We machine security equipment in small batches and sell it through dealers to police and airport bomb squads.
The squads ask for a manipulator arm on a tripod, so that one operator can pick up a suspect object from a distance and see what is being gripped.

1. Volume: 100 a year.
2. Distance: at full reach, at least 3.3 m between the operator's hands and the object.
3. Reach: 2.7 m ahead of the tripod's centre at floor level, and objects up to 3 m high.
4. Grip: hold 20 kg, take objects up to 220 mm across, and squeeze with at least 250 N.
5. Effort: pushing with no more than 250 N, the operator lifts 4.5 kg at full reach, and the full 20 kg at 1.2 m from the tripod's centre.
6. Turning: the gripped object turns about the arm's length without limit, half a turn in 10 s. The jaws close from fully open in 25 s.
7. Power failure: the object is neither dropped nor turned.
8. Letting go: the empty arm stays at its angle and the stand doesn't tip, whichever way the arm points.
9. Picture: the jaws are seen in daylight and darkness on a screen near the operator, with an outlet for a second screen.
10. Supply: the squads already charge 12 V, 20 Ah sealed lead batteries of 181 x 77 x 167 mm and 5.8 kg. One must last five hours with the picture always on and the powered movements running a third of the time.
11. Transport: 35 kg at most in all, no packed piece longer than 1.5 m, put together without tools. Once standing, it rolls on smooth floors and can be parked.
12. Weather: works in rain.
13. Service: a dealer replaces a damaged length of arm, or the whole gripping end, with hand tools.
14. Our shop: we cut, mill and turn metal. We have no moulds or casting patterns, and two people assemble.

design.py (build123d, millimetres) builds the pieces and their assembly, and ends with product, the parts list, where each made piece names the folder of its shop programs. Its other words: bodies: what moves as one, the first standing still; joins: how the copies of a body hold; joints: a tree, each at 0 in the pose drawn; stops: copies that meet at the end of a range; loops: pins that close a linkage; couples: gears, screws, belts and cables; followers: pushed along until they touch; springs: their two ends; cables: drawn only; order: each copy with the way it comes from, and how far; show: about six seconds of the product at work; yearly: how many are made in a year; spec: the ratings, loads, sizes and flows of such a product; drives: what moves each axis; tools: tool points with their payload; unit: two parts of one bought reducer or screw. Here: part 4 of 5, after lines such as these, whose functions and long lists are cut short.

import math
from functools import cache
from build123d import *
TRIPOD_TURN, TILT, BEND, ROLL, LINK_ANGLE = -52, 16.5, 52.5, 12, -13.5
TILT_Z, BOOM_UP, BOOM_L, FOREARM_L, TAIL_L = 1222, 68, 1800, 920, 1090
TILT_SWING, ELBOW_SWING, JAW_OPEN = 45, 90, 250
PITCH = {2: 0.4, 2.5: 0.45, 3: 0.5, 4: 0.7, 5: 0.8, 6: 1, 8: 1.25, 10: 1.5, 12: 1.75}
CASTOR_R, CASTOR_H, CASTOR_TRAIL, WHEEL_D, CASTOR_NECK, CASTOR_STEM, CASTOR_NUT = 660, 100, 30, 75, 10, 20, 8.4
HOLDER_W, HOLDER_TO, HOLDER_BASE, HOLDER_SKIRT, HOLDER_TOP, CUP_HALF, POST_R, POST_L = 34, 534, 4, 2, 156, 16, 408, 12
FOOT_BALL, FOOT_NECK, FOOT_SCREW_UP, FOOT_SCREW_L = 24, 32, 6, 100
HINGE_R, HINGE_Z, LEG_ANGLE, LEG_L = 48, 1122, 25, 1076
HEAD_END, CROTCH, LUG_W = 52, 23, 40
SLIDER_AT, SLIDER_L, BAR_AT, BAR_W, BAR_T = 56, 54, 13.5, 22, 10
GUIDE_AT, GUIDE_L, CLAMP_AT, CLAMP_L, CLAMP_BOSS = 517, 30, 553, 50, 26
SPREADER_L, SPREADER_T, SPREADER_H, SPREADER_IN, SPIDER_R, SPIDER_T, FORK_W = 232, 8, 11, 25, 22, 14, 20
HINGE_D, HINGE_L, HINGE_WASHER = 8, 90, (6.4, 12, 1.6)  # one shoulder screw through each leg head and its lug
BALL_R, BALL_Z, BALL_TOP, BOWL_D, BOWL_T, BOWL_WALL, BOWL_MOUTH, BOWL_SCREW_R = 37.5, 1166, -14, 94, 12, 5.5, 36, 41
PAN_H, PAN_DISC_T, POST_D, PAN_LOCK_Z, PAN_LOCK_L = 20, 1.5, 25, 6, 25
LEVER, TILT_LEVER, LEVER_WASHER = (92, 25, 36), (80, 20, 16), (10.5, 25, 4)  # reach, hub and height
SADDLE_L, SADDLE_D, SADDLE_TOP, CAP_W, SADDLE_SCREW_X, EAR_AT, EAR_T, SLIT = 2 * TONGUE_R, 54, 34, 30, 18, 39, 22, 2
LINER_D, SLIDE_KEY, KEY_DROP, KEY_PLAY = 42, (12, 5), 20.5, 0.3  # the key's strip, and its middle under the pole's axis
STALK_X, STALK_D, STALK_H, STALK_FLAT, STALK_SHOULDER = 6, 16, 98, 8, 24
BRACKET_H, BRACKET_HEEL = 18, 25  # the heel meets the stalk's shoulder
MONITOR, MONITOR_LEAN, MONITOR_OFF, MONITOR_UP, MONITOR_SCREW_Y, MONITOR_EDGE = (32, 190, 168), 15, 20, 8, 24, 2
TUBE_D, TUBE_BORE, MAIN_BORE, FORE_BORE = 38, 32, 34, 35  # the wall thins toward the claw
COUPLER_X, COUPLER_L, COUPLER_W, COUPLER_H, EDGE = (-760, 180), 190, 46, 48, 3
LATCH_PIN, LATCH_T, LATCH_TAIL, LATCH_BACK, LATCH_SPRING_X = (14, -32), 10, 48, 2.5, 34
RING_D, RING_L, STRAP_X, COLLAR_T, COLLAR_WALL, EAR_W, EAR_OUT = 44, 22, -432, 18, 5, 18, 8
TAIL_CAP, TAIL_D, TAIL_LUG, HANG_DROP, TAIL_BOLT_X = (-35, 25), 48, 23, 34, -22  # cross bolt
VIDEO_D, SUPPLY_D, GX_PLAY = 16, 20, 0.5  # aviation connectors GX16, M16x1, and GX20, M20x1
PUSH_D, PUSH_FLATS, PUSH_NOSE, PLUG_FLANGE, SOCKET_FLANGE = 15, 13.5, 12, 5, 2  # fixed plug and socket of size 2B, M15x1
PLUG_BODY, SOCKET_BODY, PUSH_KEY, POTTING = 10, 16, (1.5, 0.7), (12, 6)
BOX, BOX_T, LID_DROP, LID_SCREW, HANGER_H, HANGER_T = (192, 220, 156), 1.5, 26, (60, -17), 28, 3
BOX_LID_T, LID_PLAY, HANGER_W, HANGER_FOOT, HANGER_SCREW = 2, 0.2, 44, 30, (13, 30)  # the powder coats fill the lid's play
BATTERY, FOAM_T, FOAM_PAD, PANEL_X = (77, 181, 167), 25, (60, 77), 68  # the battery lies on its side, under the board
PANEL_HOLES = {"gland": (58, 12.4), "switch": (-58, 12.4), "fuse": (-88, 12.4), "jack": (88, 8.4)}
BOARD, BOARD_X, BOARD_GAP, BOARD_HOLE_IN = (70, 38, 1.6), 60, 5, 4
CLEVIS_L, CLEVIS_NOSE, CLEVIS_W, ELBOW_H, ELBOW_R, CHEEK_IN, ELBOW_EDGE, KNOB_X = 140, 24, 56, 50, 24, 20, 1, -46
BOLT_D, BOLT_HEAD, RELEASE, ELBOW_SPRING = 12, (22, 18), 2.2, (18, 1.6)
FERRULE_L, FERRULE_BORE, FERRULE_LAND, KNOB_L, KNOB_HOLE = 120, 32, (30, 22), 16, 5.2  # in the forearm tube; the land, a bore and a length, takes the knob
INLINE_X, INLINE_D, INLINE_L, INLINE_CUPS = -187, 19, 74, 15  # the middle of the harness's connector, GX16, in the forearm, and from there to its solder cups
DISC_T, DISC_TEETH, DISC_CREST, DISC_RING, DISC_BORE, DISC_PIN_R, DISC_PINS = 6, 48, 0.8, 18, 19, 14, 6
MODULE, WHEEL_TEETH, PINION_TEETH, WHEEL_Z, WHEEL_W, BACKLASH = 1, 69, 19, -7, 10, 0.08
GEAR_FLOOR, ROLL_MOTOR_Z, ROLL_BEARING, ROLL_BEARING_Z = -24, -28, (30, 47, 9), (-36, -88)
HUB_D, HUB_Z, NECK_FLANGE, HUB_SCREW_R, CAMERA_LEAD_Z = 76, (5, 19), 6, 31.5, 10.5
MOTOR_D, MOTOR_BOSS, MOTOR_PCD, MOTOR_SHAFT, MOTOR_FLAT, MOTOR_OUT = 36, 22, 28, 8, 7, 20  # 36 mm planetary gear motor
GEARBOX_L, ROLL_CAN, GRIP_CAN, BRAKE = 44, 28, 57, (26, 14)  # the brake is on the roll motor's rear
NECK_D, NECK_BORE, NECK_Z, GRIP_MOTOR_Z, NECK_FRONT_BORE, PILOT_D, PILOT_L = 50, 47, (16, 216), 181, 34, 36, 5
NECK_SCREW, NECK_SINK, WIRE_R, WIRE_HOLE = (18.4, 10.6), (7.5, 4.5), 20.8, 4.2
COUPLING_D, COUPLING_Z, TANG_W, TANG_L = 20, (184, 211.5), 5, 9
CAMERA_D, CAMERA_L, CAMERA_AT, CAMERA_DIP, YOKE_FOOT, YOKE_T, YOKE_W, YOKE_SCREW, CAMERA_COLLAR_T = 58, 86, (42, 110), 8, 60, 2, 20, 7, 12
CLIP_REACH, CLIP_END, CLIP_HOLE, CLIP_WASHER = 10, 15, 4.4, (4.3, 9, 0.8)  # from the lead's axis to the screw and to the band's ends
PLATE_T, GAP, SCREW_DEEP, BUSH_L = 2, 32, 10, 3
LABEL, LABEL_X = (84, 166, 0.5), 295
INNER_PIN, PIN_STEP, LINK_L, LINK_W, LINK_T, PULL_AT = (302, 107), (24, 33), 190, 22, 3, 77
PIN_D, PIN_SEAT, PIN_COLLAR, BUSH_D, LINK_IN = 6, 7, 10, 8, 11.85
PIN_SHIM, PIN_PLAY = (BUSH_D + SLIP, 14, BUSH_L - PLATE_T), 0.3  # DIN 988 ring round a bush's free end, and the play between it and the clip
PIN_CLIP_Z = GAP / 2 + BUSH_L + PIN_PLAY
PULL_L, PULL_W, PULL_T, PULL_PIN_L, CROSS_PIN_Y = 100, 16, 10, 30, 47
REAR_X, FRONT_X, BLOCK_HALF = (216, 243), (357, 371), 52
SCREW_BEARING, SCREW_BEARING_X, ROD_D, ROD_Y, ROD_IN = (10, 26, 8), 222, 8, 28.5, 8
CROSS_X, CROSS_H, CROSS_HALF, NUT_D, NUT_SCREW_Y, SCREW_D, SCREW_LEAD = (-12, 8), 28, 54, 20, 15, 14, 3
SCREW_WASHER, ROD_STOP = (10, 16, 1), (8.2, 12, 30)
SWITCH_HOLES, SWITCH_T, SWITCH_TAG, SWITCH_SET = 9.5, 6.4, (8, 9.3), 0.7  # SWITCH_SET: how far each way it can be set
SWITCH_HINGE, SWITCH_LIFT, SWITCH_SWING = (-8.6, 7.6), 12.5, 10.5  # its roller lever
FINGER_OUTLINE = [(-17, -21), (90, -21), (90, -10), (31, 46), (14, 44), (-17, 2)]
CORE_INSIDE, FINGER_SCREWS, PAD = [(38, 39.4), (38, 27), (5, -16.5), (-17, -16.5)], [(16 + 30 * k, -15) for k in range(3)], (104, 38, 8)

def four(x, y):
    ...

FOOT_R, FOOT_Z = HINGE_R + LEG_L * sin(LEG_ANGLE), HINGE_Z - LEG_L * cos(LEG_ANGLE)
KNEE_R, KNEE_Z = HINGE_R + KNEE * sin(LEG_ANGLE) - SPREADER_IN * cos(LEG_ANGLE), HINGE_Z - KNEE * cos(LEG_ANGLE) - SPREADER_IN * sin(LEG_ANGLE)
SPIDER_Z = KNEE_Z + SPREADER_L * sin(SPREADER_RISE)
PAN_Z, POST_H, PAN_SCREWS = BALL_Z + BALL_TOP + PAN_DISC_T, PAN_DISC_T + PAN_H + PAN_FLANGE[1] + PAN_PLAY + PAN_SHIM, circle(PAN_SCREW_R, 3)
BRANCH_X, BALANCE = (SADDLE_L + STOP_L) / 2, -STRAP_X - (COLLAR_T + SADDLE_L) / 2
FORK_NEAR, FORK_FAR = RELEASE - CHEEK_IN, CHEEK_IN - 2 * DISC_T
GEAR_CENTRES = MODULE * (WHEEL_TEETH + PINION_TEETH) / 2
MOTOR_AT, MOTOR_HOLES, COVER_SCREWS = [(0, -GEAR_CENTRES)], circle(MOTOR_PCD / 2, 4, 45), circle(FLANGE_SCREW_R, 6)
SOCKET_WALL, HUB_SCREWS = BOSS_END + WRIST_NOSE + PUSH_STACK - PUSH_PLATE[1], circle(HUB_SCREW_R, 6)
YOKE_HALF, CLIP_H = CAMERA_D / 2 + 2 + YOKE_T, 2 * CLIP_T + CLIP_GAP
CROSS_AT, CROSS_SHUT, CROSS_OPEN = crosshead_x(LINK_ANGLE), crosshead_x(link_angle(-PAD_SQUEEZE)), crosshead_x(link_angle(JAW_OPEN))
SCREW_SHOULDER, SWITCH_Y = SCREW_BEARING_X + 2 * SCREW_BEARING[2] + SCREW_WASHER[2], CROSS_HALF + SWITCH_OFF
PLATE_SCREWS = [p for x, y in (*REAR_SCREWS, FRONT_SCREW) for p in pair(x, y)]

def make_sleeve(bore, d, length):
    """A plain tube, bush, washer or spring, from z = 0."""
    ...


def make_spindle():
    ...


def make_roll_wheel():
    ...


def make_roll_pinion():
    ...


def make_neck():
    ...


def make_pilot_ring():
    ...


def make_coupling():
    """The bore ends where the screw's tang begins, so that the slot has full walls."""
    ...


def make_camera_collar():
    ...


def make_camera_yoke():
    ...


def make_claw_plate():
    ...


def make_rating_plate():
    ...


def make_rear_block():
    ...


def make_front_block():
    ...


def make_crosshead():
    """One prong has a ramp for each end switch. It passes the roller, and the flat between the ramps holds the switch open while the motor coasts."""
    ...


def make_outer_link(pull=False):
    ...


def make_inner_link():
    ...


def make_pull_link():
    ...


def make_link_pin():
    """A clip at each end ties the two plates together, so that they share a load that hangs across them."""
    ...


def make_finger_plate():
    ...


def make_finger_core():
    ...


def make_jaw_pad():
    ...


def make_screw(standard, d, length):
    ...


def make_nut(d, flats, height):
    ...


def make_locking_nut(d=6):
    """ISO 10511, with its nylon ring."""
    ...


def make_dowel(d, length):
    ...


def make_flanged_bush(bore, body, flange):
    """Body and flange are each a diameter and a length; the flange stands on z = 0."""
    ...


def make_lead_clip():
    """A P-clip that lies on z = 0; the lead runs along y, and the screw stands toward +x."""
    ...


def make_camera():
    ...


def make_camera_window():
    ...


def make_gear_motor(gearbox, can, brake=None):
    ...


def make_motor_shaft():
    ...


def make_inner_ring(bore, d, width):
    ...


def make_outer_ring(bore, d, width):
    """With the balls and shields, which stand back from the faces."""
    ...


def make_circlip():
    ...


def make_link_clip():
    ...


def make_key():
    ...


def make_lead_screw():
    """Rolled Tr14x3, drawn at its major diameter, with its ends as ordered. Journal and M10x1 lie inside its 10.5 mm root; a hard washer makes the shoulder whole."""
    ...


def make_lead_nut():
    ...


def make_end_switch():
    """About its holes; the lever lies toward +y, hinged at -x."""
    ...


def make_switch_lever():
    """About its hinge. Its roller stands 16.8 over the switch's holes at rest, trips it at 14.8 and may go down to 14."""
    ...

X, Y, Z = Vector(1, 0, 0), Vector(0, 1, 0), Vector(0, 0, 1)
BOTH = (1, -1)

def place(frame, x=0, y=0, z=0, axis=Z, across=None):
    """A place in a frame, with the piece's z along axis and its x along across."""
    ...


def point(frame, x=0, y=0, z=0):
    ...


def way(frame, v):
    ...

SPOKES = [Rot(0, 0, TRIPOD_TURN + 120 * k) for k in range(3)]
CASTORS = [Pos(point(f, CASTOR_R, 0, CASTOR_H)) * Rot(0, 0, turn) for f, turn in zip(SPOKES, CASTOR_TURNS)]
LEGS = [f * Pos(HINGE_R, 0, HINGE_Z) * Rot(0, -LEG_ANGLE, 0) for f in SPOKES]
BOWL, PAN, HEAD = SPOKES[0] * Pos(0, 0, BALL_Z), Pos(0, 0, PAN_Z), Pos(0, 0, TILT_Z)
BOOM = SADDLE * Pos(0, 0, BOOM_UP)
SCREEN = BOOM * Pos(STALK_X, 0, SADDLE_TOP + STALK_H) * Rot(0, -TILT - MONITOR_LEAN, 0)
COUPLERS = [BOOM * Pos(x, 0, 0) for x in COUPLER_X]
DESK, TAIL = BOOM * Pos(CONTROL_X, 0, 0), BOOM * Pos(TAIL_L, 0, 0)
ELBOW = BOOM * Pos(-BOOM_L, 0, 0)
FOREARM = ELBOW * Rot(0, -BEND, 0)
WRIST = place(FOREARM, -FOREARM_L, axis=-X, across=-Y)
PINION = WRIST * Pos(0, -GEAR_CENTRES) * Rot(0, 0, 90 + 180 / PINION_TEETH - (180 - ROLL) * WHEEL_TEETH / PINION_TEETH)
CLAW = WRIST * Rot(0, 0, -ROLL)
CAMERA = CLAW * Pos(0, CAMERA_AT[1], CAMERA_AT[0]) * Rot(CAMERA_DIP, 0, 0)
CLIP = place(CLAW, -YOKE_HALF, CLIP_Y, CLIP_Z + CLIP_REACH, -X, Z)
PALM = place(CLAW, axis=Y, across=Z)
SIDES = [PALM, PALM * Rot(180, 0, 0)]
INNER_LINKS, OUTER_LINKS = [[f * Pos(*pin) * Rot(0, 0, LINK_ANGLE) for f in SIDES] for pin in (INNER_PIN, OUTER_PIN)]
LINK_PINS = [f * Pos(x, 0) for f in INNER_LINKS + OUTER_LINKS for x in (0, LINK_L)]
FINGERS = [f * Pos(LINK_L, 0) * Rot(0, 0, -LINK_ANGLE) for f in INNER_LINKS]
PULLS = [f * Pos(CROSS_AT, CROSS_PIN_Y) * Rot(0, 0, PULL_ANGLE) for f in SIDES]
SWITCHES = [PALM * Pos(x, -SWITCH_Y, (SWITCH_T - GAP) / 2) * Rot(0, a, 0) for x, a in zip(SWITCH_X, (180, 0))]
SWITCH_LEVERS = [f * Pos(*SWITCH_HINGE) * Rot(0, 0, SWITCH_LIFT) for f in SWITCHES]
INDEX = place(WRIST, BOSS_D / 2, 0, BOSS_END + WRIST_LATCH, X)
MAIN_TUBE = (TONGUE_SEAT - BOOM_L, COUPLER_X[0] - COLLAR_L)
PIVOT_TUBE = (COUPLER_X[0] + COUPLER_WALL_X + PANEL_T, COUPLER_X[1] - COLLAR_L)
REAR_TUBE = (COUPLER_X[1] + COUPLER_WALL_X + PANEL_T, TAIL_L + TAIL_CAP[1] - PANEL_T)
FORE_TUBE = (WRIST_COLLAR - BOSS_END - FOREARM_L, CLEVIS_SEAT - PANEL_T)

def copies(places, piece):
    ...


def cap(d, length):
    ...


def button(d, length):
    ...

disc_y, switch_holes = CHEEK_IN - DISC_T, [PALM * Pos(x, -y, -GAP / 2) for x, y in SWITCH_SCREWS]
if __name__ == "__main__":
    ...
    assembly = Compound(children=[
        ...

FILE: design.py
        place(PINION, z=ROLL_MOTOR_Z) * make_motor_shaft(),  # Roll motor shaft-1
        place(PINION, z=WHEEL_Z + 0.5) * make_roll_pinion(),  # Roll pinion-1
        *copies([place(PINION, MOTOR_FLAT - MOTOR_SHAFT / 2 + 5, 0, WHEEL_Z - 14, X), place(CLAW, MOTOR_FLAT - MOTOR_SHAFT / 2 + 5, 0, COUPLING_Z[0] + 9, X)], make_screw("ISO4026", 4, 5)),  # Set screw
        *copies([place(WRIST, x, y - GEAR_CENTRES, GEAR_FLOOR) for x, y in MOTOR_HOLES] + [place(CLAW, x, y, GRIP_MOTOR_Z + 4) for x, y in MOTOR_HOLES], cap(3, 10)),  # Motor screw
        CLAW * make_spindle(),  # Spindle-1
        place(CLAW, 0, ROLL_BEARING[0] / 2 - 4, WHEEL_Z - 10) * make_key(),  # Wheel key-1
        place(CLAW, z=WHEEL_Z, across=Y) * make_roll_wheel(),  # Roll wheel-1
        place(CLAW, z=ROLL_BEARING_Z[1] - 1.5) * make_circlip(),  # Circlip-1

        CLAW * make_neck(),  # Neck-1
        *copies([place(CLAW, x, y, HUB_Z[1] + NECK_FLANGE) for x, y in HUB_SCREWS], cap(5, 14)),  # Hub screw
        place(CLAW, z=GRIP_MOTOR_Z) * make_gear_motor(GEARBOX_L, GRIP_CAN),  # Grip motor-1
        place(CLAW, z=GRIP_MOTOR_Z) * make_motor_shaft(),  # Grip motor shaft-1
        place(CLAW, z=COUPLING_Z[0]) * make_coupling(),  # Coupling-1
        place(CLAW, z=NECK_Z[1]) * make_pilot_ring(),  # Pilot ring-1
        place(CLAW, z=CAMERA_AT[0]) * make_camera_collar(),  # Camera collar-1
        place(CLAW, EAR_W / 2, -NECK_D / 2 - COLLAR_WALL - EAR_OUT, CAMERA_AT[0], X) * cap(5, 16),  # Collar screw-1
        place(PALM, CAMERA_AT[0], 0, YOKE_FOOT) * make_camera_yoke(),  # Camera yoke-1
        *copies([place(PALM, CAMERA_AT[0], s * YOKE_SCREW, YOKE_FOOT + YOKE_T) for s in BOTH] + [place(CAMERA, s * YOKE_HALF, axis=X * s) for s in BOTH], button(4, 8)),  # Yoke screw
        CAMERA * make_camera(),  # Camera-1
        place(CAMERA, z=CAMERA_L / 2 - 7) * make_camera_window(),  # Camera window-1
        place(CLIP, -CLIP_REACH) * make_lead_clip(),  # Lead clip-1
        place(CLIP, z=CLIP_H) * make_sleeve(*CLIP_WASHER),  # Clip washer-1
        place(CLIP, z=CLIP_H + CLIP_WASHER[2]) * button(4, 12),  # Clip screw-1
        place(CLIP, z=-YOKE_T, axis=-Z) * make_locking_nut(4),  # Clip nut-1

        PALM * make_rear_block(),  # Rear block-1
        *copies([place(PALM, REAR_X[1] - NECK_SINK[1], y, z, X) for y, z in four(*NECK_SCREW)], cap(4, 35)),  # Neck screw
        *copies([place(CLAW, z=SCREW_BEARING_X + k * SCREW_BEARING[2]) for k in range(2)], make_outer_ring(*SCREW_BEARING)),  # Screw bearing outer
        *copies([place(CLAW, z=SCREW_BEARING_X + k * SCREW_BEARING[2]) for k in range(2)], make_inner_ring(*SCREW_BEARING)),  # Screw bearing inner
        CLAW * make_lead_screw(),  # Lead screw-1
        place(CLAW, z=SCREW_SHOULDER, axis=-Z) * make_sleeve(*SCREW_WASHER),  # Screw washer-1
        place(CLAW, z=SCREW_BEARING_X - 5) * make_nut(10, 16, 5),  # Lock nut-1
        place(PALM, CROSS_AT) * make_crosshead(),  # Crosshead-1
        place(CLAW, z=CROSS_AT + CROSS_X[1]) * make_lead_nut(),  # Lead nut-1
        *copies([place(CLAW, s * NUT_SCREW_Y, 0, CROSS_AT + CROSS_X[1] + 4) for s in BOTH], cap(4, 12)),  # Nut screw
        *copies([place(CLAW, s * ROD_Y, 0, CROSS_AT + CROSS_X[0]) for s in BOTH], make_sleeve(ROD_D, ROD_D + 2, CROSS_X[1] - CROSS_X[0])),  # Rod bush
        *copies([place(CLAW, s * ROD_Y, 0, REAR_X[1] - ROD_IN) for s in BOTH], make_dowel(ROD_D - 0.02, FRONT_X[1] - REAR_X[1] + ROD_IN)),  # Guide rod
        *copies([place(CLAW, s * ROD_Y, 0, FRONT_X[0], -Z) for s in BOTH], make_sleeve(*ROD_STOP)),  # Rod stop
        PALM * make_front_block(),  # Front block-1
        place(CLAW, z=FRONT_X[0]) * make_sleeve(8, 10, 12),  # Tip bush-1
        *copies([place(f, z=GAP / 2) for f in SIDES], make_claw_plate()),  # Claw plate
        *copies([place(f, x, y, GAP / 2 + PLATE_T) for f in SIDES for x, y in PLATE_SCREWS], button(4, 10)),  # Plate screw
        place(PALM, LABEL_X, 0, GAP / 2 + PLATE_T) * make_rating_plate(),  # Rating plate-1
        *copies([place(f, z=-SWITCH_T / 2) for f in SWITCHES], make_end_switch()),  # End switch
        *copies(SWITCH_LEVERS, make_switch_lever()),  # Switch lever
        *copies([place(f, z=-PLATE_T, axis=-Z) for f in switch_holes], make_sleeve(2.2, 5, 0.3)),  # Switch washer
        *copies([place(f, z=-PLATE_T - 0.3, axis=-Z) for f in switch_holes], cap(2, 12)),  # Switch screw
        *copies([place(f, z=SWITCH_T) for f in switch_holes], make_nut(2, 4, 1.6)),  # Switch nut
        *copies([place(f, z=z) for f in INNER_LINKS for z in (LINK_IN, -LINK_IN - LINK_T)], make_inner_link()),  # Inner link
        *copies([place(f, z=z) for f in OUTER_LINKS for z in (LINK_IN, -LINK_IN - LINK_T)], make_outer_link()),  # Outer link
        *copies(LINK_PINS, make_link_pin()),  # Link pin

        *copies([place(f, z=s * GAP / 2, axis=Z * -s) for f in LINK_PINS for s in BOTH], make_flanged_bush(PIN_D, (BUSH_D, BUSH_L), (12, 1))),  # Link bush
        *copies([place(f, z=s * (GAP / 2 + PLATE_T), axis=Z * s) for f in LINK_PINS for s in BOTH], make_sleeve(*PIN_SHIM)),  # Link shim
        *copies([place(f, z=s * PIN_CLIP_Z, axis=Z * s) for f in LINK_PINS for s in BOTH], make_link_clip()),  # Link clip
        *copies(PULLS, make_pull_link()),  # Pull link
        *copies([place(f, x, 0, -5) for f in PULLS for x in (0, PULL_L)], make_sleeve(PIN_D, BUSH_D, 10)),  # Pull bush
        *copies([place(f, x, 0, -PULL_PIN_L / 2) for f in PULLS for x in (0, PULL_L)], make_dowel(PIN_D, PULL_PIN_L)),  # Pull pin
        *copies([place(f, z=z) for f in FINGERS for z in (GAP / 2, -GAP / 2 - PLATE_T)], make_finger_plate()),  # Finger plate
        *copies(FINGERS, make_finger_core()),  # Finger core
        *copies([place(f, x, y, s * (GAP / 2 + PLATE_T), Z * s) for f in FINGERS for s in BOTH for x, y in FINGER_SCREWS], button(4, 10)),  # Finger screw
        *copies([place(f, (FINGER_OUTLINE[0][0] + FINGER_OUTLINE[1][0]) / 2, FINGER_OUTLINE[0][1], 0, -Y) for f in FINGERS], make_jaw_pad()),  # Jaw pad
    ])


# ---- Product
ALU, STAINLESS, SHEET_STEEL = "aluminium 6061-T6", "stainless steel 304", "steel DC01"
BLACK, SILVER, NYLON = "#1b1c1e anodised", "#dcdde0 anodised", "#202124 plastic"
MADE = [
    (ALU, BLACK, "Hub plate, Lock bar, Foot holder, Lower tube, Inner tube, Outer tube, Leg shoe, Clamp bar, Spreader arm, Crown, Bowl cup, Head body, Saddle, Saddle cap, "
                 "Saddle stop, Coupler, Latch, Socket insert, Socket plate, Plug plate, Control box, Control lid, Elbow clevis, Elbow tongue, Forearm ferrule, Wrist back, Wrist housing, Pull link"),
    (ALU, "#939da6 anodised", "Rating plate"),
    (ALU, SILVER, "Bowl, Monitor stalk, Monitor bracket, Stop ring, Strap collar, Tail cap, Bearing spacer, Ring carrier, Neck, Pilot ring, Camera collar, Rear block, Front block, Crosshead, "
                  "Finger core"),
    ("aluminium 7075-T6", BLACK, "Level ball, Pressure plate, Spigot, Main spigot, Wrist spigot"),
    ("aluminium 7075-T6", SILVER, "Spindle, Coupling, Claw plate, Inner link, Outer link, Finger plate"),
    ("aluminium 7075-T6", "#a9aaa6 anodised", "Link pin"),
    ("aluminium 7075-T6", "#4a4a44 anodised", "Roll wheel"),
    ("aluminium 5052-H32", SILVER, "Camera yoke, Switch guard"),
    ("PA12", NYLON, "Leg head, Leg slider, Leg guide, Leg clamp, Spreader hub, Saddle liner"),
    ("phenolic laminate", "black plastic", "Slide key"),
    ("acetal (POM)", "black plastic", "Pan disc, Wrist cover"),
    ("rubber EPDM", "black rubber", "Lid gasket"),
    ("stainless steel 303", "stainless steel", "Elbow spacer, Push sleeve, Spring collar"),
    (STAINLESS, "stainless steel", "Elbow spring, Latch spring, Pan cap"),
    ("alloy steel 42CrMo4", "blackened steel", "Tooth disc"),
    ("alloy steel 42CrMo4", "zinc steel", "Elbow bolt"),
    ("steel C45", "blackened steel", "Foot, Tilt shaft, Roll pinion"),
    ("mild steel S235", "blackened steel", "Knob nut"),
    ("structural steel S355", "#1b1c1e paint", "Dolly arm"),
    (SHEET_STEEL, "#2a313c paint", "Box shell, Box side, Box lid, Hanger"),
    ("rubber", "black rubber", "Jaw pad, Hand grip"),
    ("foam", "dark grey foam", "Foam frame, Foam pad"),
    ("FR4", "green", "Driver board"),
]
STANDARD = {
    "ISO4762 M6x25": "Hub bolt", "ISO7040 M6": "Hub nut, Hinge nut", "ISO7089 M6": "Hinge washer", "ISO2338 10x24": "Lock pin", "ISO4032 M8": "Foot nut", "ISO4032 M10": "Castor nut", "ISO10642 M4x20": "Bowl screw", "ROD M10x50": "Bowl stud",
    "ISO10642 M5x16": "Pan screw", "ISO7380 M5x12": "Holder screw", "ISO4762 M4x12": "Monitor screw, Nut screw",
    "ISO4762 M5x25": "Coupler screw", "ISO2338 4x24": "Latch pin", "ISO2338 6x24": "Catch pin", "ISO2338 5x8": "Key pin", "ISO7380 M3x6": "Connector screw",
    "ISO4762 M5x16": "Control screw, Collar screw", "ISO4762 M5x14": "Hub screw", "ISO7380 M3x12": "Board screw", "ISO4032 M3": "Board nut", "ISO7380 M3x10": "Control lid screw", "ISO4762 M5x50": "Tail bolt",
    "CLINCH M5": "Clinch nut", "ISO7380 M5x10": "Box screw, Insert screw", "ISO4762 M5x30": "Back screw", "ISO10642 M3x10": "Cover screw",
    "ISO4026 M4x5": "Set screw", "ISO4762 M3x10": "Motor screw", "ISO7380 M4x8": "Yoke screw",
    "ISO4762 M4x35": "Neck screw", "ISO4035 M10x1": "Lock nut", "ISO4762 M2x12": "Switch screw", "ISO7089 M2": "Switch washer", "ISO4032 M2": "Switch nut",
    "ISO7380 M4x10": "Finger screw, Plate screw, Keeper screw", "ISO7380 M4x12": "Clip screw", "ISO7089 M4": "Clip washer", "ISO10511 M4": "Clip nut", "DIN6799 5": "Link clip",
}


def thread(male, d, z0, z1, pitch=None, at=(0, 0)):
    return {"male": male, "d": d, "pitch": pitch or PITCH[d], "from": [*at, z0], "to": [*at, z1]}


def unit(name, material, finish, grams, *threads, **more):
    return {"bought": name, "material": material, "finish": finish, "grams": grams, **({"threads": list(threads)} if threads else {}), **more}


def thumb(d, length, grams):
    return unit(f"knurled thumb screw M{d} x {length}, stainless", STAINLESS, "stainless steel", grams, thread(True, d, 0, -length))


def bush(size, grams):
    return unit(f"wrapped plain bush {size}, steel and PTFE", "bronze", "bronze", grams)


def carbon(ends, bore, more=""):
    """The laminate weighs 1.55 g/cm3."""
    length, section = ends[1] - ends[0], math.pi / 4 * (TUBE_D**2 - bore**2)
    return unit(f"roll-wrapped carbon fibre tube {TUBE_D} x {bore}, cut to {length}{more}", "carbon fibre", "#17191c plastic", round(0.00155 * section * length))


CASTOR = "swivel castor 75 x 25, stem M10 x 20 on a hexagon neck, brake, 60 kg"
ROLL_MOTOR = "planetary gear motor 36 mm, 12 V, 22 rpm, 2.5 N m, 264:1, 1.2 A, with power-off brake 0.03 N m, 12 V 3 W"
GRIP_MOTOR = "planetary gear motor 36 mm, 12 V, 60 rpm, 3 N m, 100:1, 2 A"
LEAD_SCREW = "rolled lead screw Tr14x3 with machined ends and flanged bronze nut"
CAPSULE = "capsule slip ring 22 mm, 6 ways, 4 A"
PLUNGER = "mini index plunger, spring-loaded, M8 x 0.75, pin 5, stroke 5, stainless"
VIDEO = "infrared CCD bullet camera, 420 lines, 12 V 3 W"
MICROSWITCH = "sealed subminiature microswitch with roller lever, 20 x 10 x 6.4, 3 A, IP67, with 3 A bypass diode"
MOTOR_THREADS = [thread(False, 3, 0, -7, at=p) for p in MOTOR_HOLES]
UNITS = {
    "Castor head": unit(CASTOR, "zinc steel", "zinc steel", 63, thread(True, 10, CASTOR_NECK, CASTOR_NECK + CASTOR_STEM)),
    "Castor fork": unit(CASTOR, "zinc steel", "zinc steel", 156),
    "Castor wheel": unit(CASTOR, "rubber", "#c9cec6 plastic", 101),
    "Hub knob": thumb(5, 12, 16),
    "Foot screw": unit("knurled knob screw M8 x 100", "zinc steel", NYLON, 45, thread(True, 8, 0, -FOOT_SCREW_L)),
    "Tube plug": unit("tube end plug for 18 x 1.5 tube, head 20", "TPE", "black plastic", 2),
    "Hub sleeve": unit("spacer sleeve 6.4 x 10 x 10, stainless", STAINLESS, "stainless steel", 3.6),
    "Spreader pin": unit("pin 5 x 20 with one end knurled, for plastics", "stainless steel 303", "stainless steel", 3),
    "Disc pin": unit("hardened dowel pin ISO 8734 6 x 12", "bearing steel 100Cr6", "steel", 2.6),
    "Pull pin": unit("hardened dowel pin ISO 8734 6 x 30", "bearing steel 100Cr6", "steel", 6.6),
    "Tilt stop": unit("hardened dowel pin ISO 8734 10 x 90", "bearing steel 100Cr6", "steel", 55),
    "Lower knob": unit("wing knob 52, stud M8 x 16", "PA6-GF30", NYLON, 20, thread(True, 8, 0, -16)),
    "Upper knob": unit("wing knob 52, stud M8 x 25", "PA6-GF30", NYLON, 23, thread(True, 8, 0, -25)),
    "Hinge screw": unit("shoulder screw ISO 7379 8 x 90, M6", "alloy steel 42CrMo4", "blackened steel", 43, thread(True, 6, -HINGE_L, -HINGE_L - 11)),
    "Bowl lever": unit("tapped clamping lever M10, lever 92 mm, zinc", "zinc", "#1b1c1e paint", 148, thread(False, 10, 0, 18)),
    "Tilt lever": unit("tension lever DIN 99 N, M10, lever 80 mm", "steel C45", "blackened steel", 74, thread(False, 10, 0, TILT_LEVER[2])),
    "Lever washer": unit("thick washer DIN 7349, 10.5 x 25 x 4, stainless", STAINLESS, "stainless steel", 12.7),
    "Tilt disc": unit("moulded brake lining ring 70 x 54 x 1.5, asbestos-free, friction 0.4", "bakelite", "#3b342e plastic", 4.4),
    "Brake spring": unit("disc spring DIN 2093 A, 45 x 22.4 x 2.5, free height 3.5, 7720 N, zinc flake coated", "spring steel", "zinc steel", 23.5),
    "Thrust bearing": unit("needle thrust bearing AXK 1024 between two AS 1024 washers, 10 x 24 x 4", "bearing steel 100Cr6", "steel", 9),
    "Pan bush": unit("flanged composite bush 25 x 28 x 11.5, flange 35, steel and PTFE", "bronze", "bronze", 14.7),
    "Tilt bush": bush("12 x 14 x 10", 3), "Elbow bush": bush("12 x 14 x 8", 3),
    "Rod bush": bush("8 x 10 x 20", 4), "Tip bush": bush("8 x 10 x 12", 3), "Pull bush": bush("6 x 8 x 10", 2),
    "Link bush": unit("flanged plain bush 6 x 8 x 4, flange 12, fibre-reinforced bearing plastic, 80 MPa", "PA6-GF30", "dark grey plastic", 0.2),
    "Link shim": unit("shim ring DIN 988 8 x 14 x 1, stainless", "stainless spring steel 301", "stainless steel", 0.8),
    "Pan shim": unit("shim ring DIN 988 25 x 35 x 0.5, stainless", "stainless spring steel 301", "stainless steel", 1.9),
    "Pan lock": unit("wing knob 40, stud M6 x 25 with brass tip", "PA6-GF30", NYLON, 13, thread(True, 6, 0, -PAN_LOCK_L)),
    "Saddle knob": thumb(8, 20, 60), "Monitor knob": thumb(5, 16, 12), "Key screw": thumb(5, 12, 11), "Clevis knob": thumb(5, KNOB_L, 17),
    "Key lever": unit("flat clamping lever M5 x 10, lever 63 mm, zinc", "zinc", "chrome", 42, thread(True, 5, 0, -10)),
    "Monitor": unit("7 inch LCD video monitor, 12 V 6 W", "ABS", "#25282a plastic", 600,
                    *[{**thread(False, 4, 0, 0), "from": [0, s * MONITOR_SCREW_Y, -MONITOR_UP], "to": [8, s * MONITOR_SCREW_Y, -MONITOR_UP]} for s in BOTH]),
    "Main tube": carbon(MAIN_TUBE, MAIN_BORE), "Pivot tube": carbon(PIVOT_TUBE, TUBE_BORE, " and drilled"),
    "Rear tube": carbon(REAR_TUBE, TUBE_BORE, " and slotted"), "Forearm tube": carbon(FORE_TUBE, FORE_BORE, " and drilled"),
    "Boom socket": unit("fixed panel socket, size 2B, M15 x 1, 10 solder contacts in a potting cup, 8 A", "brass", "chrome", 17, thread(True, PUSH_D, 0, -10, 1)),
    "Boom nut": unit("panel nut M15 x 1", "brass", "nickel", 2, thread(False, PUSH_D, 0, 2.5, 1)),
    "Boom plug": unit("fixed non-latching panel plug for blind mating, size 2B, M15 x 1, 10 solder contacts in a potting cup, 8 A", "brass", "chrome", 21, thread(True, PUSH_D, 0, -10, 1)),
    "Float screw": unit("slotted pan head shoulder screw DIN 923 M3 x 2.5, stainless", "stainless steel 303", "stainless steel", 1, thread(True, 3, 0, -4.5)),
    "Supply socket": unit("GX aviation connector, 20 mm panel socket, 12 pins, 125 V, 5 A", "zinc", "nickel", 18, thread(True, SUPPLY_D, 0, 11.5, 1)),
    "Video socket": unit("GX aviation connector, 16 mm panel socket, 4 pins, 125 V, 5 A", "zinc", "nickel", 12, thread(True, VIDEO_D, 0, 11.5, 1)),
    "Supply plug": unit("GX aviation plug GX20-12, 12 contacts, 7 mm cable, 125 V, 5 A", "zinc", "nickel", 34, thread(False, SUPPLY_D, 6, 13, 1)),
    "Forearm connector": unit("GX aviation in-line connector GX16-10, plug and cable socket, 10 contacts, 6 mm cable, 125 V, 4 A", "zinc", "nickel", 32),
    "Strap lever": unit("clamping lever M6 x 16, lever 63 mm, zinc", "zinc", "chrome", 78, thread(True, 6, 0, -16)),
    "Elbow lever": unit("tapped clamping lever M12, lever 92 mm, zinc", "zinc", "chrome", 144, thread(False, 12, 0, 18)),
    "Elbow bearing": unit("needle thrust bearing AXK 1226 between two hardened 3 mm washers, 12 x 26 x 8", "bearing steel 100Cr6", "steel", 23),
    "Grommet": unit("rubber sleeve grommet, cable 4, hole 7", "rubber", "black rubber", 0.7),
    "Lead clip": unit("nylon P-clip 4 mm, 10 wide, M4, black", "PA6", "black plastic", 0.55, flexible=True),
    "Elbow grommet": unit("sealing grommet, EPDM, cable 6, hole 16, IP67", "rubber EPDM", "black rubber", 2),
    "Board spacer": unit("nylon spacer sleeve 3.2 x 6 x 5", "PA6", "white plastic", 0.1),
    "Toggle": unit("toggle switch M6, (on)-off-(on), SPDT, 3 A 250 V", "brass", "chrome", 4.4, thread(True, 6, 0.5, 9, 0.75)),
    "Toggle boot": unit("sealing boot for toggle switch, with moulded-in nut M6 x 0.75, IP67", "silicone and brass", "black rubber", 1.8, thread(False, 6, 0, 4, 0.75)),
    "Battery": unit("sealed AGM lead-acid battery 12 V 20 Ah, 181 x 77 x 167", "ABS", "black plastic", 5800),
    "Hanger pin": unit("shoulder screw ISO 7379 8 x 30, M6", "alloy steel 42CrMo4", "blackened steel", 19, thread(True, 6, -30, -41)),
    "Hanger nut": unit("knurled nut DIN 466 M6, stainless", STAINLESS, "stainless steel", 23, thread(False, 6, 0, 15)),
    "Supply nut": unit("panel nut M20 x 1", "brass", "nickel", 3.5, thread(False, SUPPLY_D, 0, 2.5, 1)),
    "Video nut": unit("panel nut M16 x 1", "brass", "nickel", 3, thread(False, VIDEO_D, 0, 2.5, 1)),
    "Gland": unit("cable gland M12 x 1, cable 3.5 to 7 mm", "brass", "nickel", 12, thread(True, 12, 0, -8, 1)),
    "Fuse holder": unit("panel fuse holder M12 with slow fuse 5 x 20, 6.3 A", "bakelite", "black plastic", 8, thread(True, 12, 0, -10, 1)),
    "Main switch": unit("toggle switch M12, on-off, SPST, 15 A", "brass", "chrome", 20, thread(True, 12, 0.5, 11, 1)),
    "Charging socket": unit("dc panel socket 5.5 x 2.1, M8, 12 V 3 A", "brass", "nickel", 4, thread(True, 8, 0, -8, 1)),
    "Panel nut": unit("panel nut M12 x 1", "brass", "nickel", 2, thread(False, 12, 0, 2.5, 1)),
    "Socket nut": unit("panel nut M8 x 1", "brass", "nickel", 0.6, thread(False, 8, 0, 2, 1)),
    "Carrier shim": unit("shim ring DIN 988 37 x 47 x 0.5", "steel DC01", "steel", 2.6),
    "Lip seal": unit("radial lip seal DIN 3760, 35 x 52 x 7, NBR", "rubber NBR", "black rubber", 18),
    "Roll bearing outer": unit("ball bearing 6906-2RS, 30 x 47 x 9", "bearing steel 100Cr6", "steel", 30),
    "Roll bearing inner": unit("ball bearing 6906-2RS, 30 x 47 x 9", "bearing steel 100Cr6", "steel", 17),
    "Screw bearing outer": unit("angular contact ball bearing 7000, 10 x 26 x 8", "bearing steel 100Cr6", "steel", 13),
    "Screw bearing inner": unit("angular contact ball bearing 7000, 10 x 26 x 8", "bearing steel 100Cr6", "steel", 6),
    "Slip ring stator": unit(CAPSULE, "ABS", "black plastic", 3), "Slip ring rotor": unit(CAPSULE, "ABS", "black plastic", 12),
    "Lead connector": unit("latching wire-to-wire connector, plug and socket, 4 to 6 ways, 3 mm pitch, 5 A", "PA6", "black plastic", 2.5),
    "Index body": unit(PLUNGER, "stainless steel 303", "stainless steel", 2.7, thread(True, 8, 0, -5, 0.75)), "Index pin": unit(PLUNGER, "stainless steel 303", "stainless steel", 14),
    "Roll motor": unit(ROLL_MOTOR, "steel and zinc", "steel", 345, *MOTOR_THREADS), "Roll motor shaft": unit(ROLL_MOTOR, "steel C45", "steel", 11),
    "Grip motor": unit(GRIP_MOTOR, "steel and zinc", "steel", 425, *MOTOR_THREADS), "Grip motor shaft": unit(GRIP_MOTOR, "steel C45", "steel", 11),
    "Wheel key": unit("parallel key DIN 6885 A 8 x 7 x 18", "steel C45", "steel", 7),
    "Circlip": unit("shaft circlip DIN 471 30 x 1.5, groove 28.6 x 1.6", "spring steel", "blackened steel", 3.2, flexible=True),
    "Camera": unit(VIDEO, "aluminium A380", SILVER, 220,
                   *[{**thread(False, 4, 0, 0), "from": [s * (CAMERA_D / 2 + 2), 0, 0], "to": [s * (CAMERA_D / 2 - 6), 0, 0]} for s in BOTH]),
    "Camera window": unit(VIDEO, "glass", "#2b2422 plastic", 15),
    "Lead screw": unit(LEAD_SCREW, "steel C45", "steel", 138, thread(True, 10, COUPLING_Z[1] + 0.5, SCREW_BEARING_X + 1, 1)),
    "Lead nut": unit(LEAD_SCREW, "phosphor bronze", "bronze", 45),
    "Screw washer": unit("hardened support washer DIN 988 10 x 16 x 1", "spring steel", "steel", 1),
    "Rod stop": unit("spacer sleeve 8.2 x 12 x 30, aluminium", ALU, "aluminium", 4.9),
    "Guide rod": unit("hard-anodised aluminium precision shaft 8 h8 x 136", ALU, "#4a4a44 anodised", 18.5),
    "End switch": unit(MICROSWITCH, "PBT-GF30", "black plastic", 2.5), "Switch lever": unit(MICROSWITCH, "stainless spring steel 301", "stainless steel", 0.25),
}
PIECES = {
    **{name: {"folder": name.lower().replace(" ", "_"), "material": material, "finish": finish} for material, finish, names in MADE for name in names.split(", ")},
    **{name: {"bought": size} for size, names in STANDARD.items() for name in names.split(", ")},
    **UNITS,
}
for name in "Plate screw, Finger screw, Cover screw, Hub screw, Yoke screw, Clip screw, Collar screw, Coupler screw, Monitor screw".split(", "):
    PIECES[name]["finish"] = "zinc steel"
PIECES["Level ball"]["threads"] = [thread(False, 10, 2 - BALL_R, 19 - BALL_R), *[thread(False, 5, BALL_TOP + POST_H, BALL_TOP + POST_H - 13, at=p) for p in PAN_SCREWS]]
PIECES["Monitor stalk"]["threads"] = [thread(True, 8, -2.5, -11)]
PIECES["Saddle cap"]["threads"] = [thread(False, 8, BOOM_UP + SADDLE_TOP, BOOM_UP + LINER_D / 2, at=(STALK_X, 0))]
PIECES["Foot holder"]["threads"] = [{**thread(False, 8, 0, 0), "from": [POST_R, 0, FOOT_Z + FOOT_SCREW_UP], "to": [POST_R + POST_L, 0, FOOT_Z + FOOT_SCREW_UP]}]

THREE, TWO, SPIGOT_NAMES = (1, 2, 3), (1, 2), ("Main spigot", "Spigot")


def of(names, *numbers):
    """Copies of these pieces, by number; the first if no number is given."""
    return [f"{name}-{k}" for name in names.split(", ") for k in numbers or (1,)]


def span(name, first, last):
    return of(name, *range(first, last + 1))


def twin(name, k):
    return of(name, 2 * k - 1, 2 * k)


def connectors(*numbers):
    """Plugs and sockets with their plates, nuts and screws."""
    return [copy for k in numbers for copy in of("Boom plug, Plug plate, Boom socket, Socket plate", k) + of("Boom nut", k, k + 3) + twin("Float screw, Connector screw", k)]


BOOM_PINS, FOREARM_PINS = span("Disc pin", 1, DISC_PINS), span("Disc pin", DISC_PINS + 1, 2 * DISC_PINS)
BODIES = {
    "dolly": of("Hub plate", 1, 2),
    **{f"castor {k}": of("Castor fork", k) for k in THREE},
    **{f"wheel {k}": of("Castor wheel", k) for k in THREE},
    **{f"lower leg {k}": of("Foot, Lower tube, Tube plug, Leg clamp, Leg shoe, Lower knob, Leg slider, Clamp bar, Upper knob", k) + twin("Inner tube", k) + of("Knob nut", k, k + 3) for k in THREE},
    **{f"upper leg {k}": of("Leg guide, Leg head, Spreader pin", k) + twin("Outer tube", k) for k in THREE},
    **{f"spreader {k}": of("Spreader arm", k) for k in THREE},
    "spider": of("Spreader hub") + span("Spreader pin", 4, 6),
    "crown": of("Crown, Bowl, Level ball, Bowl stud, Bowl cup, Thrust bearing, Bowl lever, Pan disc, Pan shim, Pan cap") + span("Hinge screw, Hinge washer, Hinge nut, Bowl screw, Pan screw", 1, 3),
    "head": of("Head body, Pan bush, Pan lock, Tilt shaft, Keeper screw, Push sleeve, Spring collar, Lever washer, Tilt lever, Tilt stop") + of("Pressure plate, Tilt disc, Brake spring", 1, 2)
    + of("Thrust bearing", 2),
    "saddle": of("Saddle, Saddle cap, Monitor stalk") + of("Saddle knob, Tilt bush", 1, 2) + span("Saddle liner", 1, 4),
    "monitor": of("Monitor, Monitor bracket, Monitor knob") + of("Monitor screw", 1, 2),
    "boom": of("Main tube, Pivot tube, Saddle stop, Slide key, Rear tube, Main spigot, Spigot, Key screw, Key lever, Control box, Video socket, Video nut, Lid gasket, "
               "Control lid, Grommet, Switch guard, Hand grip, Tail cap, Tail bolt, Supply socket, Supply nut, Supply plug, Elbow tongue, Elbow spacer, Elbow grommet, Tooth disc, Elbow spring")
    + of("Coupler, Catch pin, Socket insert, Insert screw, Stop ring, Key pin, Latch pin, Latch spring, Strap collar, Strap lever, Control screw, Toggle, Toggle boot, Elbow bush", 1, 2)
    + span("Coupler screw, Control lid screw", 1, 4) + connectors(1, 2) + BOOM_PINS,
    **{f"latch {k}": of("Latch", k) for k in TWO},
    "battery box": of("Box shell, Battery, Box lid, Hanger pin, Hanger nut, Gland, Fuse holder, Charging socket, Main switch, Socket nut, Driver board") + of("Box side, Foam frame, Foam pad, Hanger", 1, 2)
    + span("Clinch nut, Box screw", 1, 8) + span("Panel nut", 1, 3) + span("Board spacer, Board screw, Board nut", 1, 4),
    "elbow bolt": of("Elbow bolt"),
    "elbow lever": of("Elbow lever"),
    "forearm": of("Elbow clevis, Clevis knob, Forearm tube, Forearm ferrule, Wrist spigot, Wrist back, Wrist housing, Wrist cover, Lip seal, Bearing spacer, Ring carrier, Carrier shim, Slip ring stator, Roll motor")
    + of("Tooth disc, Elbow grommet, Key screw", 2) + FOREARM_PINS + of("Roll bearing outer", 1, 2) + of("Key pin", 3) + connectors(3) + span("Back screw", 1, 4) + span("Cover screw", 1, 6)
    + of("Index body, Elbow bearing") + of("Lead connector", 1, 2) + span("Motor screw", 1, 4),
    "in-line connector": of("Forearm connector"),
    "index pin": of("Index pin"),
    "roll pinion": of("Roll motor shaft, Roll pinion, Set screw"),
    "claw": of("Spindle, Wheel key, Roll wheel, Circlip, Slip ring rotor, Neck, Grip motor, Pilot ring, Camera collar, Collar screw, Camera yoke, Camera, Camera window, Rear block, Front block, Tip bush, Rating plate")
    + of("Roll bearing inner, Screw bearing outer, Guide rod, Rod stop, Claw plate, End switch", 1, 2) + span("Yoke screw, Neck screw, Switch screw, Switch washer, Switch nut", 1, 4) + span("Motor screw", 5, 8)
    + span("Hub screw", 1, 6) + of("Lead connector", 3) + of("Grommet", 2) + of("Lead clip, Clip washer, Clip screw, Clip nut") + span("Plate screw", 1, 12) + [copy for k in (1, 3, 5, 7) for copy in twin("Link bush, Link shim", k)],
    "lead screw": of("Grip motor shaft, Coupling, Lead screw, Screw washer, Lock nut") + of("Set screw", 2) + of("Screw bearing inner", 1, 2),
    "crosshead": of("Crosshead, Lead nut") + of("Nut screw, Rod bush", 1, 2) + of("Pull pin", 1, 3),
    **{f"switch lever {k}": of("Switch lever", k) for k in TWO},
    **{f"pull link {k}": of("Pull link", k) + twin("Pull bush", k) for k in TWO},
    **{f"inner link {k}": twin("Inner link, Link pin", k) + of("Pull pin", 2 * k) + span("Link clip", 4 * k - 3, 4 * k) for k in TWO},
    **{f"outer link {k}": twin("Outer link", k) + twin("Link pin", k + 2) + span("Link clip", 4 * k + 5, 4 * k + 8) for k in TWO},
    **{f"finger {k}": twin("Finger plate", k) + of("Finger core, Jaw pad", k) + span("Finger screw", 6 * k - 5, 6 * k) + twin("Link bush, Link shim", 2 * k) + twin("Link bush, Link shim", 2 * k + 4) for k in TWO},
}


def joined(how, firsts, seconds):
    return [[a, b, how] for a in firsts for b in seconds]


JOINS = [
    *[join for k in THREE for join in (
        *joined("glue", of("Foot, Tube plug", k), of("Lower tube", k)),
        *joined("glue", twin("Inner tube", k), of("Leg clamp, Leg slider", k)), *joined("glue", twin("Outer tube", k), of("Leg head, Leg guide", k)),
        *joined("glue", of("Hinge screw", k), of("Crown")),  # retaining compound, so that the leg head turns on the screw
        *joined("press", of("Spreader pin", k), of("Leg guide", k)), *joined("press", of("Spreader pin", k + 3), of("Spreader hub")))],
    *joined("glue", of("Tilt stop"), of("Head body")),  # in the near cheek only; the pressure plates slide on it
    *joined("press", of("Lock pin", 1, 2), of("Lock bar")), *joined("press", of("Pan bush"), of("Head body")), *joined("press", of("Tilt bush", 1, 2), of("Saddle")),
    *joined("glue", of("Saddle liner", 1, 2), of("Saddle")), *joined("glue", of("Saddle liner", 3, 4), of("Saddle cap")), *joined("glue", of("Slide key"), of("Pivot tube")),
    *joined("glue", of("Switch guard"), of("Control lid")),  # bedded in sealant
    *joined("clamp", of("Strap collar, Coupler"), of("Pivot tube")), *joined("clamp", of("Strap collar, Coupler", 2) + of("Control box"), of("Rear tube")),
    *joined("glue", of("Main spigot, Elbow tongue"), of("Main tube")), *joined("glue", of("Socket insert, Stop ring, Saddle stop, Spigot"), of("Pivot tube")),
    *joined("glue", of("Socket insert, Stop ring", 2), of("Rear tube")), *joined("press", of("Hand grip"), of("Rear tube")),
    *[join for k in TWO for join in (
        *joined("glue", of("Tilt disc", k), of("Pressure plate", k)), *joined("press", of("Latch pin, Key pin", k), of("Coupler", k)), *joined("press", of("Catch pin", k), of(SPIGOT_NAMES[k - 1])))],
    *joined("weld", of("Box side", 1, 2), of("Box shell")), *joined("glue", of("Foam frame", 1, 2), of("Box side")), *joined("glue", of("Foam pad", 1, 2), of("Box lid")),
    *joined("press", span("Clinch nut", 1, 4), of("Box shell")), *joined("press", span("Clinch nut", 5, 8), of("Box lid")),
    *joined("press", BOOM_PINS, of("Elbow tongue")), *joined("press", FOREARM_PINS, of("Elbow clevis")),
    *joined("glue", BOOM_PINS, of("Tooth disc")), *joined("glue", FOREARM_PINS, of("Tooth disc", 2)),
    *joined("press", of("Elbow bush", 1, 2), of("Elbow tongue")), *joined("glue", of("Forearm ferrule, Wrist spigot"), of("Forearm tube")),
    *joined("press", of("Elbow grommet"), of("Elbow tongue")), *joined("press", of("Elbow grommet", 2), of("Elbow clevis")),
    *joined("press", of("Lip seal"), of("Wrist cover")), *joined("press", of("Roll bearing outer", 1, 2), of("Wrist housing")), *joined("press", of("Roll bearing inner", 1, 2), of("Spindle")),
    *joined("glue", of("Slip ring rotor") + of("Lead connector", 3), of("Spindle")), *joined("glue", of("Slip ring stator") + of("Lead connector", 2), of("Ring carrier")),
    *joined("glue", of("Ring carrier"), of("Wrist housing")),  # medium-strength retaining compound, once the shim is picked
    *joined("glue", of("Lead connector"), of("Wrist back")), *joined("press", of("Key pin", 3), of("Wrist back")),
    *joined("clamp", of("Camera collar"), of("Neck")), *joined("press", of("Screw bearing outer", 1, 2), of("Rear block")), *joined("press", of("Screw bearing inner", 1, 2), of("Lead screw")),
    *joined("glue", of("Guide rod", 1, 2), of("Rear block")), *joined("press", of("Tip bush"), of("Front block")), *joined("press", of("Rod bush", 1, 2) + of("Pull pin", 1, 3), of("Crosshead")),
    *joined("glue", of("Rating plate"), of("Claw plate")),
    *joined("press", of("Grommet"), of("Saddle stop")), *joined("press", of("Grommet", 2), of("Spindle")),
    *[join for k in TWO for join in (
        *joined("press", twin("Pull bush", k), of("Pull link", k)), *joined("press", twin("Link pin", k) + of("Pull pin", 2 * k), twin("Inner link", k)),
        *joined("press", twin("Link pin", k + 2), twin("Outer link", k)), *joined("press", of("Link bush", k, 7 - k, k + 8, 15 - k), of("Claw plate", k)),
        *joined("press", of("Link bush", 4 * k - 1, 4 * k + 7), of("Finger plate", 2 * k - 1)), *joined("press", of("Link bush", 4 * k, 4 * k + 8), of("Finger plate", 2 * k)),
        *joined("glue", of("Rod stop", k), of("Guide rod", k)), *joined("glue", of("Jaw pad", k), of("Finger core", k)))],
]


def joint(name, kind, on, moves, frame, axis, at=(0, 0, 0), **more):
    return {"name": name, "type": kind, "on": on, "moves": moves, "at": point(frame, *at), "axis": way(frame, axis), **more}


def swing_to(along, off, edge):
    """The swing about a pivot after which a corner, along and off from it, meets an edge that passes the pivot at that distance."""
    return math.degrees(math.acos(edge / math.hypot(along, off)) - math.atan2(along, off))


def loop(first, second, frame, axis, at=(0, 0, 0), **more):
    return {"between": [first, second], "at": point(frame, *at), "axis": way(frame, axis), **more}


LEG_TRAVEL = (HEAD_END - SLIDER_AT, GUIDE_AT - SLIDER_AT - SLIDER_L)
TILT_RANGE, ELBOW_RANGE = (-TILT_SWING - TILT, TILT_SWING - TILT), (BEND - ELBOW_SWING, BEND + ELBOW_SWING)
GRIP_RANGE = (round(CROSS_SHUT - CROSS_AT, 2), round(CROSS_OPEN - CROSS_AT, 2))
LATCH_SWING, LEVER_TURN = 6.6, 540
UNLOCKED = {"elbow lever": LEVER_TURN, "elbow release": RELEASE}
HEEL_MEETS = swing_to(math.sqrt(STALK_D**2 - STALK_FLAT**2) / 2, STALK_SHOULDER, BRACKET_H / 2)
BACK_MEETS = swing_to(MONITOR[2] / 2 - MONITOR_UP - MONITOR_EDGE, MONITOR_OFF, STALK_D / 2)
MONITOR_RANGE = (round(TILT + MONITOR_LEAN - HEEL_MEETS, 1), round(TILT + MONITOR_LEAN + BACK_MEETS, 1))
KNEE_PIN, SPIDER_PIN = (KNEE_R, 0, KNEE_Z), (SPIDER_R, 0, SPIDER_Z)
HEIGHTS = ("height", "height 2", "height 3")
JOINTS = [
    *[joint(f"castor {k}", "hinge", "dolly", f"castor {k}", f, Z) for k, f in zip(THREE, CASTORS)],
    *[joint(f"wheel {k}", "hinge", f"castor {k}", f"wheel {k}", f, Y, (CASTOR_TRAIL, 0, WHEEL_D / 2 - CASTOR_H)) for k, f in zip(THREE, CASTORS)],
    # Every foot is a ball in its cup. Before the tripod is stood on it, the dolly is unfolded (two arms swing on their outer bolts, and the lock bar pins them), and each
    # leg's second stage is set under its lower knob; then the head is levelled in its bowl under a ratcheting lever. These have no joints of their own
    joint("foot 1", "hinge", "dolly", "lower leg 1", LEGS[0], Y, (0, 0, -LEG_L)),
    joint("height", "slide", "lower leg 1", "upper leg 1", LEGS[0], Z, (0, 0, -SLIDER_AT), range=list(LEG_TRAVEL), holds_by=of("Clamp bar, Outer tube")),
    joint("hip 1", "hinge", "upper leg 1", "crown", LEGS[0], Y),
    *[joint(f"hip {k}", "hinge", "crown", f"upper leg {k}", LEGS[k - 1], Y) for k in (2, 3)],
    *[joint(f"height {k}", "slide", f"upper leg {k}", f"lower leg {k}", LEGS[k - 1], -Z, (0, 0, -SLIDER_AT), range=list(LEG_TRAVEL), holds_by=of("Clamp bar", k) + of("Outer tube", 2 * k)) for k in (2, 3)],
    *[joint(f"knee {k}", "hinge", f"upper leg {k}", f"spreader {k}", f, Y, KNEE_PIN) for k, f in zip(THREE, SPOKES)],
    joint("spider", "hinge", "spreader 1", "spider", SPOKES[0], Y, SPIDER_PIN),
    # With the pole out the boom is nose-heavy by 58 N m, which the tilt brake holds, and the centre of mass lies 180 mm from the pan axis; straight and level, 73 N m and 227 mm.
    # The lines between the castors pass the axis at 330 mm, give or take their trail
    joint("pan", "hinge", "crown", "head", PAN, Z, holds_by=of("Pan lock, Level ball")),
    joint("tilt", "hinge", "head", "saddle", HEAD, Y, range=list(TILT_RANGE), holds_by=of("Tilt disc, Saddle")),
    joint("balance", "slide", "saddle", "boom", BOOM, X, range=[0, BALANCE], holds_by=of("Saddle liner", 3) + of("Pivot tube")),
    joint("monitor tilt", "hinge", "saddle", "monitor", SCREEN, Y, range=list(MONITOR_RANGE), holds_by=of("Monitor knob, Monitor stalk")),
    *[joint(f"latch {k}", "hinge", "boom", f"latch {k}", f, -Y, (LATCH_PIN[0], 0, LATCH_PIN[1]), range=[0, LATCH_SWING]) for k, f in zip(TWO, COUPLERS)],
    joint("hanger", "hinge", "boom", "battery box", TAIL, Y, (0, 0, -HANG_DROP), slack=True),
    joint("elbow", "hinge", "boom", "elbow bolt", ELBOW, Y, range=list(ELBOW_RANGE), after=UNLOCKED, holds_by=of("Tooth disc", 2, 1)),
    joint("elbow lever", "screw", "elbow bolt", "elbow lever", ELBOW, Y, pitch=PITCH[BOLT_D], range=[0, 3400], comes_out=True),
    joint("elbow release", "slide", "elbow bolt", "forearm", ELBOW, Y, range=[0, RELEASE], after={"elbow lever": LEVER_TURN}, holds_by=of("Elbow lever, Elbow bearing")),
    joint("in-line connector", "ball", "forearm", "in-line connector", FOREARM, X, (INLINE_X, 0, 0), slack=True),  # it hangs on the harness
    joint("index pin", "slide", "forearm", "index pin", INDEX, Z, range=[0, 5], holds_by=of("Index pin, Index body")),
    joint("roll", "hinge", "forearm", "claw", WRIST, Z),
    joint("roll pinion", "hinge", "forearm", "roll pinion", PINION, Z),
    joint("grip", "slide", "claw", "crosshead", PALM, X, (CROSS_AT, 0, 0), range=list(GRIP_RANGE)),

    joint("lead screw", "hinge", "claw", "lead screw", CLAW, Z, (0, 0, SCREW_BEARING_X)),
    *[j for k in TWO for j in (
        joint(f"switch lever {k}", "hinge", "claw", f"switch lever {k}", SWITCH_LEVERS[k - 1], -Z, range=[0, SWITCH_SWING]),
        joint(f"pull link {k}", "hinge", "crosshead", f"pull link {k}", PULLS[k - 1], Z),
        joint(f"inner link {k}", "hinge", "claw", f"inner link {k}", INNER_LINKS[k - 1], Z),
        joint(f"outer link {k}", "hinge", "claw", f"outer link {k}", OUTER_LINKS[k - 1], Z),
        joint(f"finger {k}", "hinge", f"inner link {k}", f"finger {k}", FINGERS[k - 1], Z))],
]
LOOPS = [
    *[loop("dolly", f"lower leg {k}", LEGS[k - 1], Z, (0, 0, -LEG_L), type="ball") for k in (2, 3)],
    *[loop("spider", f"spreader {k}", SPOKES[k - 1], Y, SPIDER_PIN) for k in (2, 3)],
    *[loop(f"pull link {k}", f"inner link {k}", PULLS[k - 1], Z, (PULL_L, 0, 0)) for k in TWO],
    *[loop(f"outer link {k}", f"finger {k}", OUTER_LINKS[k - 1], Z, (LINK_L, 0, 0)) for k in TWO],
]
STOPS = [
    *[{"joint": name, "at": at, "between": of(f"Leg slider, {end}", k)} for k, name in zip(THREE, HEIGHTS) for at, end in zip(LEG_TRAVEL, ("Leg head", "Leg guide"))],
    *[{"joint": "tilt", "at": at, "between": of("Saddle, Tilt stop")} for at in TILT_RANGE],
    *[{"joint": "monitor tilt", "at": at, "between": of(f"{name}, Monitor stalk")} for at, name in zip(MONITOR_RANGE, ("Monitor bracket", "Monitor"))],
    {"joint": "balance", "at": 0, "between": of("Saddle, Saddle stop")}, {"joint": "balance", "at": BALANCE, "between": of("Saddle, Strap collar")},
    *[{"joint": f"latch {k}", "at": at, "between": of("Latch, Coupler", k)} for k in TWO for at in (0, LATCH_SWING)],
    {"joint": "elbow release", "at": 0, "between": of("Tooth disc", 2, 1)}, {"joint": "elbow release", "at": RELEASE, "between": of("Elbow tongue, Elbow clevis")},
    {"joint": "elbow lever", "at": 0, "between": of("Elbow lever, Elbow bearing")},
    *[{"joint": "elbow", "at": at, "between": of("Elbow tongue, Elbow clevis")} for at in ELBOW_RANGE],
]
LATCH_SEAT = LATCH_PIN[0] + LATCH_SPRING_X
SPRINGS = [
    *[{"copy": f"Latch spring-{k}", "from": ["boom", point(f, LATCH_SEAT, 0, 3 - COUPLER_H / 2)], "to": [f"latch {k}", point(f, LATCH_SEAT, 0, LATCH_PIN[1] + LATCH_BACK - 3)]} for k, f in zip(TWO, COUPLERS)],
    {"copy": "Elbow spring-1", "from": ["boom", point(ELBOW, y=FORK_FAR)], "to": ["forearm", point(ELBOW, y=CHEEK_IN)]},
]


def cable(d, finish, *stretches):
    """Each stretch is a body, a frame, and its points (x, y, z, heading) in that frame."""
    return {"d": d, "finish": f"{finish} rubber", "through": [[body, point(f, x, y, z), way(f, v.normalized())] for body, f, *points in stretches for x, y, z, v in points]}


# Supply: 12 V, 20 Ah lead-acid battery > 6.3 A slow fuse > main switch (the stop: it cuts both drives, and the roll brake closes) > 1 mm2 > J1 of the board, under the box's lid.
# Rails on the board: 12 V motors, 3.9 A at most; 12 V video, filtered and fused at 1.1 A; 12 V toggles and brake, fused at 0.5 A.
# Box lead, 6.5 mm: seven cores from a JST VH plug on J2 and five of 0.14 mm2 from J3 and J4 > gland > GX20-12 on the tail; there it parts into the harness and the toggles' lead.
# Boom harness, 6 mm: 4 x 0.5 mm2 for the motors, 3 x 0.34 mm2 for brake, video supply and return, and a 1.8 mm coax.
# It parts at the forearm connector, nine ways pin to pin. Beyond that it is coiled, so that the tube can be drawn off until the connector lies bare.
# Grip motor, 2 A: MOSFET bridge, chopped to 2.1 A by U1 > J2.1, J2.2 > harness > lead connector 2 > slip ring > lead connector 3 > both end switches, each with its bypass diode > motor.
# Roll motor, 1.2 A: MOSFET bridge, chopped to 1.8 A by U2 > J2.3, J2.4 > harness > lead connector 1 > motor. Its brake, 0.25 A, is opened by the roll toggle through two diodes > J2.5, back by J2.7.
# A bridge is off at rest, and its toggle passes that rest between the two directions. There are no encoders; the grip's screw locks itself.
# Past an end switch the crosshead coasts 1 mm at most; the switch stays open for 10 mm, and the rod stops stand 3.6 mm past the open end.
# Camera and monitor, 0.75 A: video rail > J2.6, J2.7 > harness; the monitor's coiled cord starts at the pivot section's plug. The video signal returns by the coax, which ends at
# the video socket. Toggles: grip on J3, roll on J4. Charging socket: across the battery, behind the fuse.
PLUG_END, SOCKET_END, GX_END, POLE_X, POLE_Y, POLE_Z = -PLUG_BODY - POTTING[1], -SOCKET_BODY - POTTING[1], -12, BATTERY[2] / 2 - 4, BATTERY[1] / 2 - 12, BOX_T + BATTERY[0] - 8 - BOX[2]
GLAND_Y, MAIN_Y, FUSE_Y, JACK_Y = (y for y, d in PANEL_HOLES.values())
PLUG_Z, PLUG_OUT, MAIN_END = BOARD[2] + 10, -220, -BOX_LID_T - 21
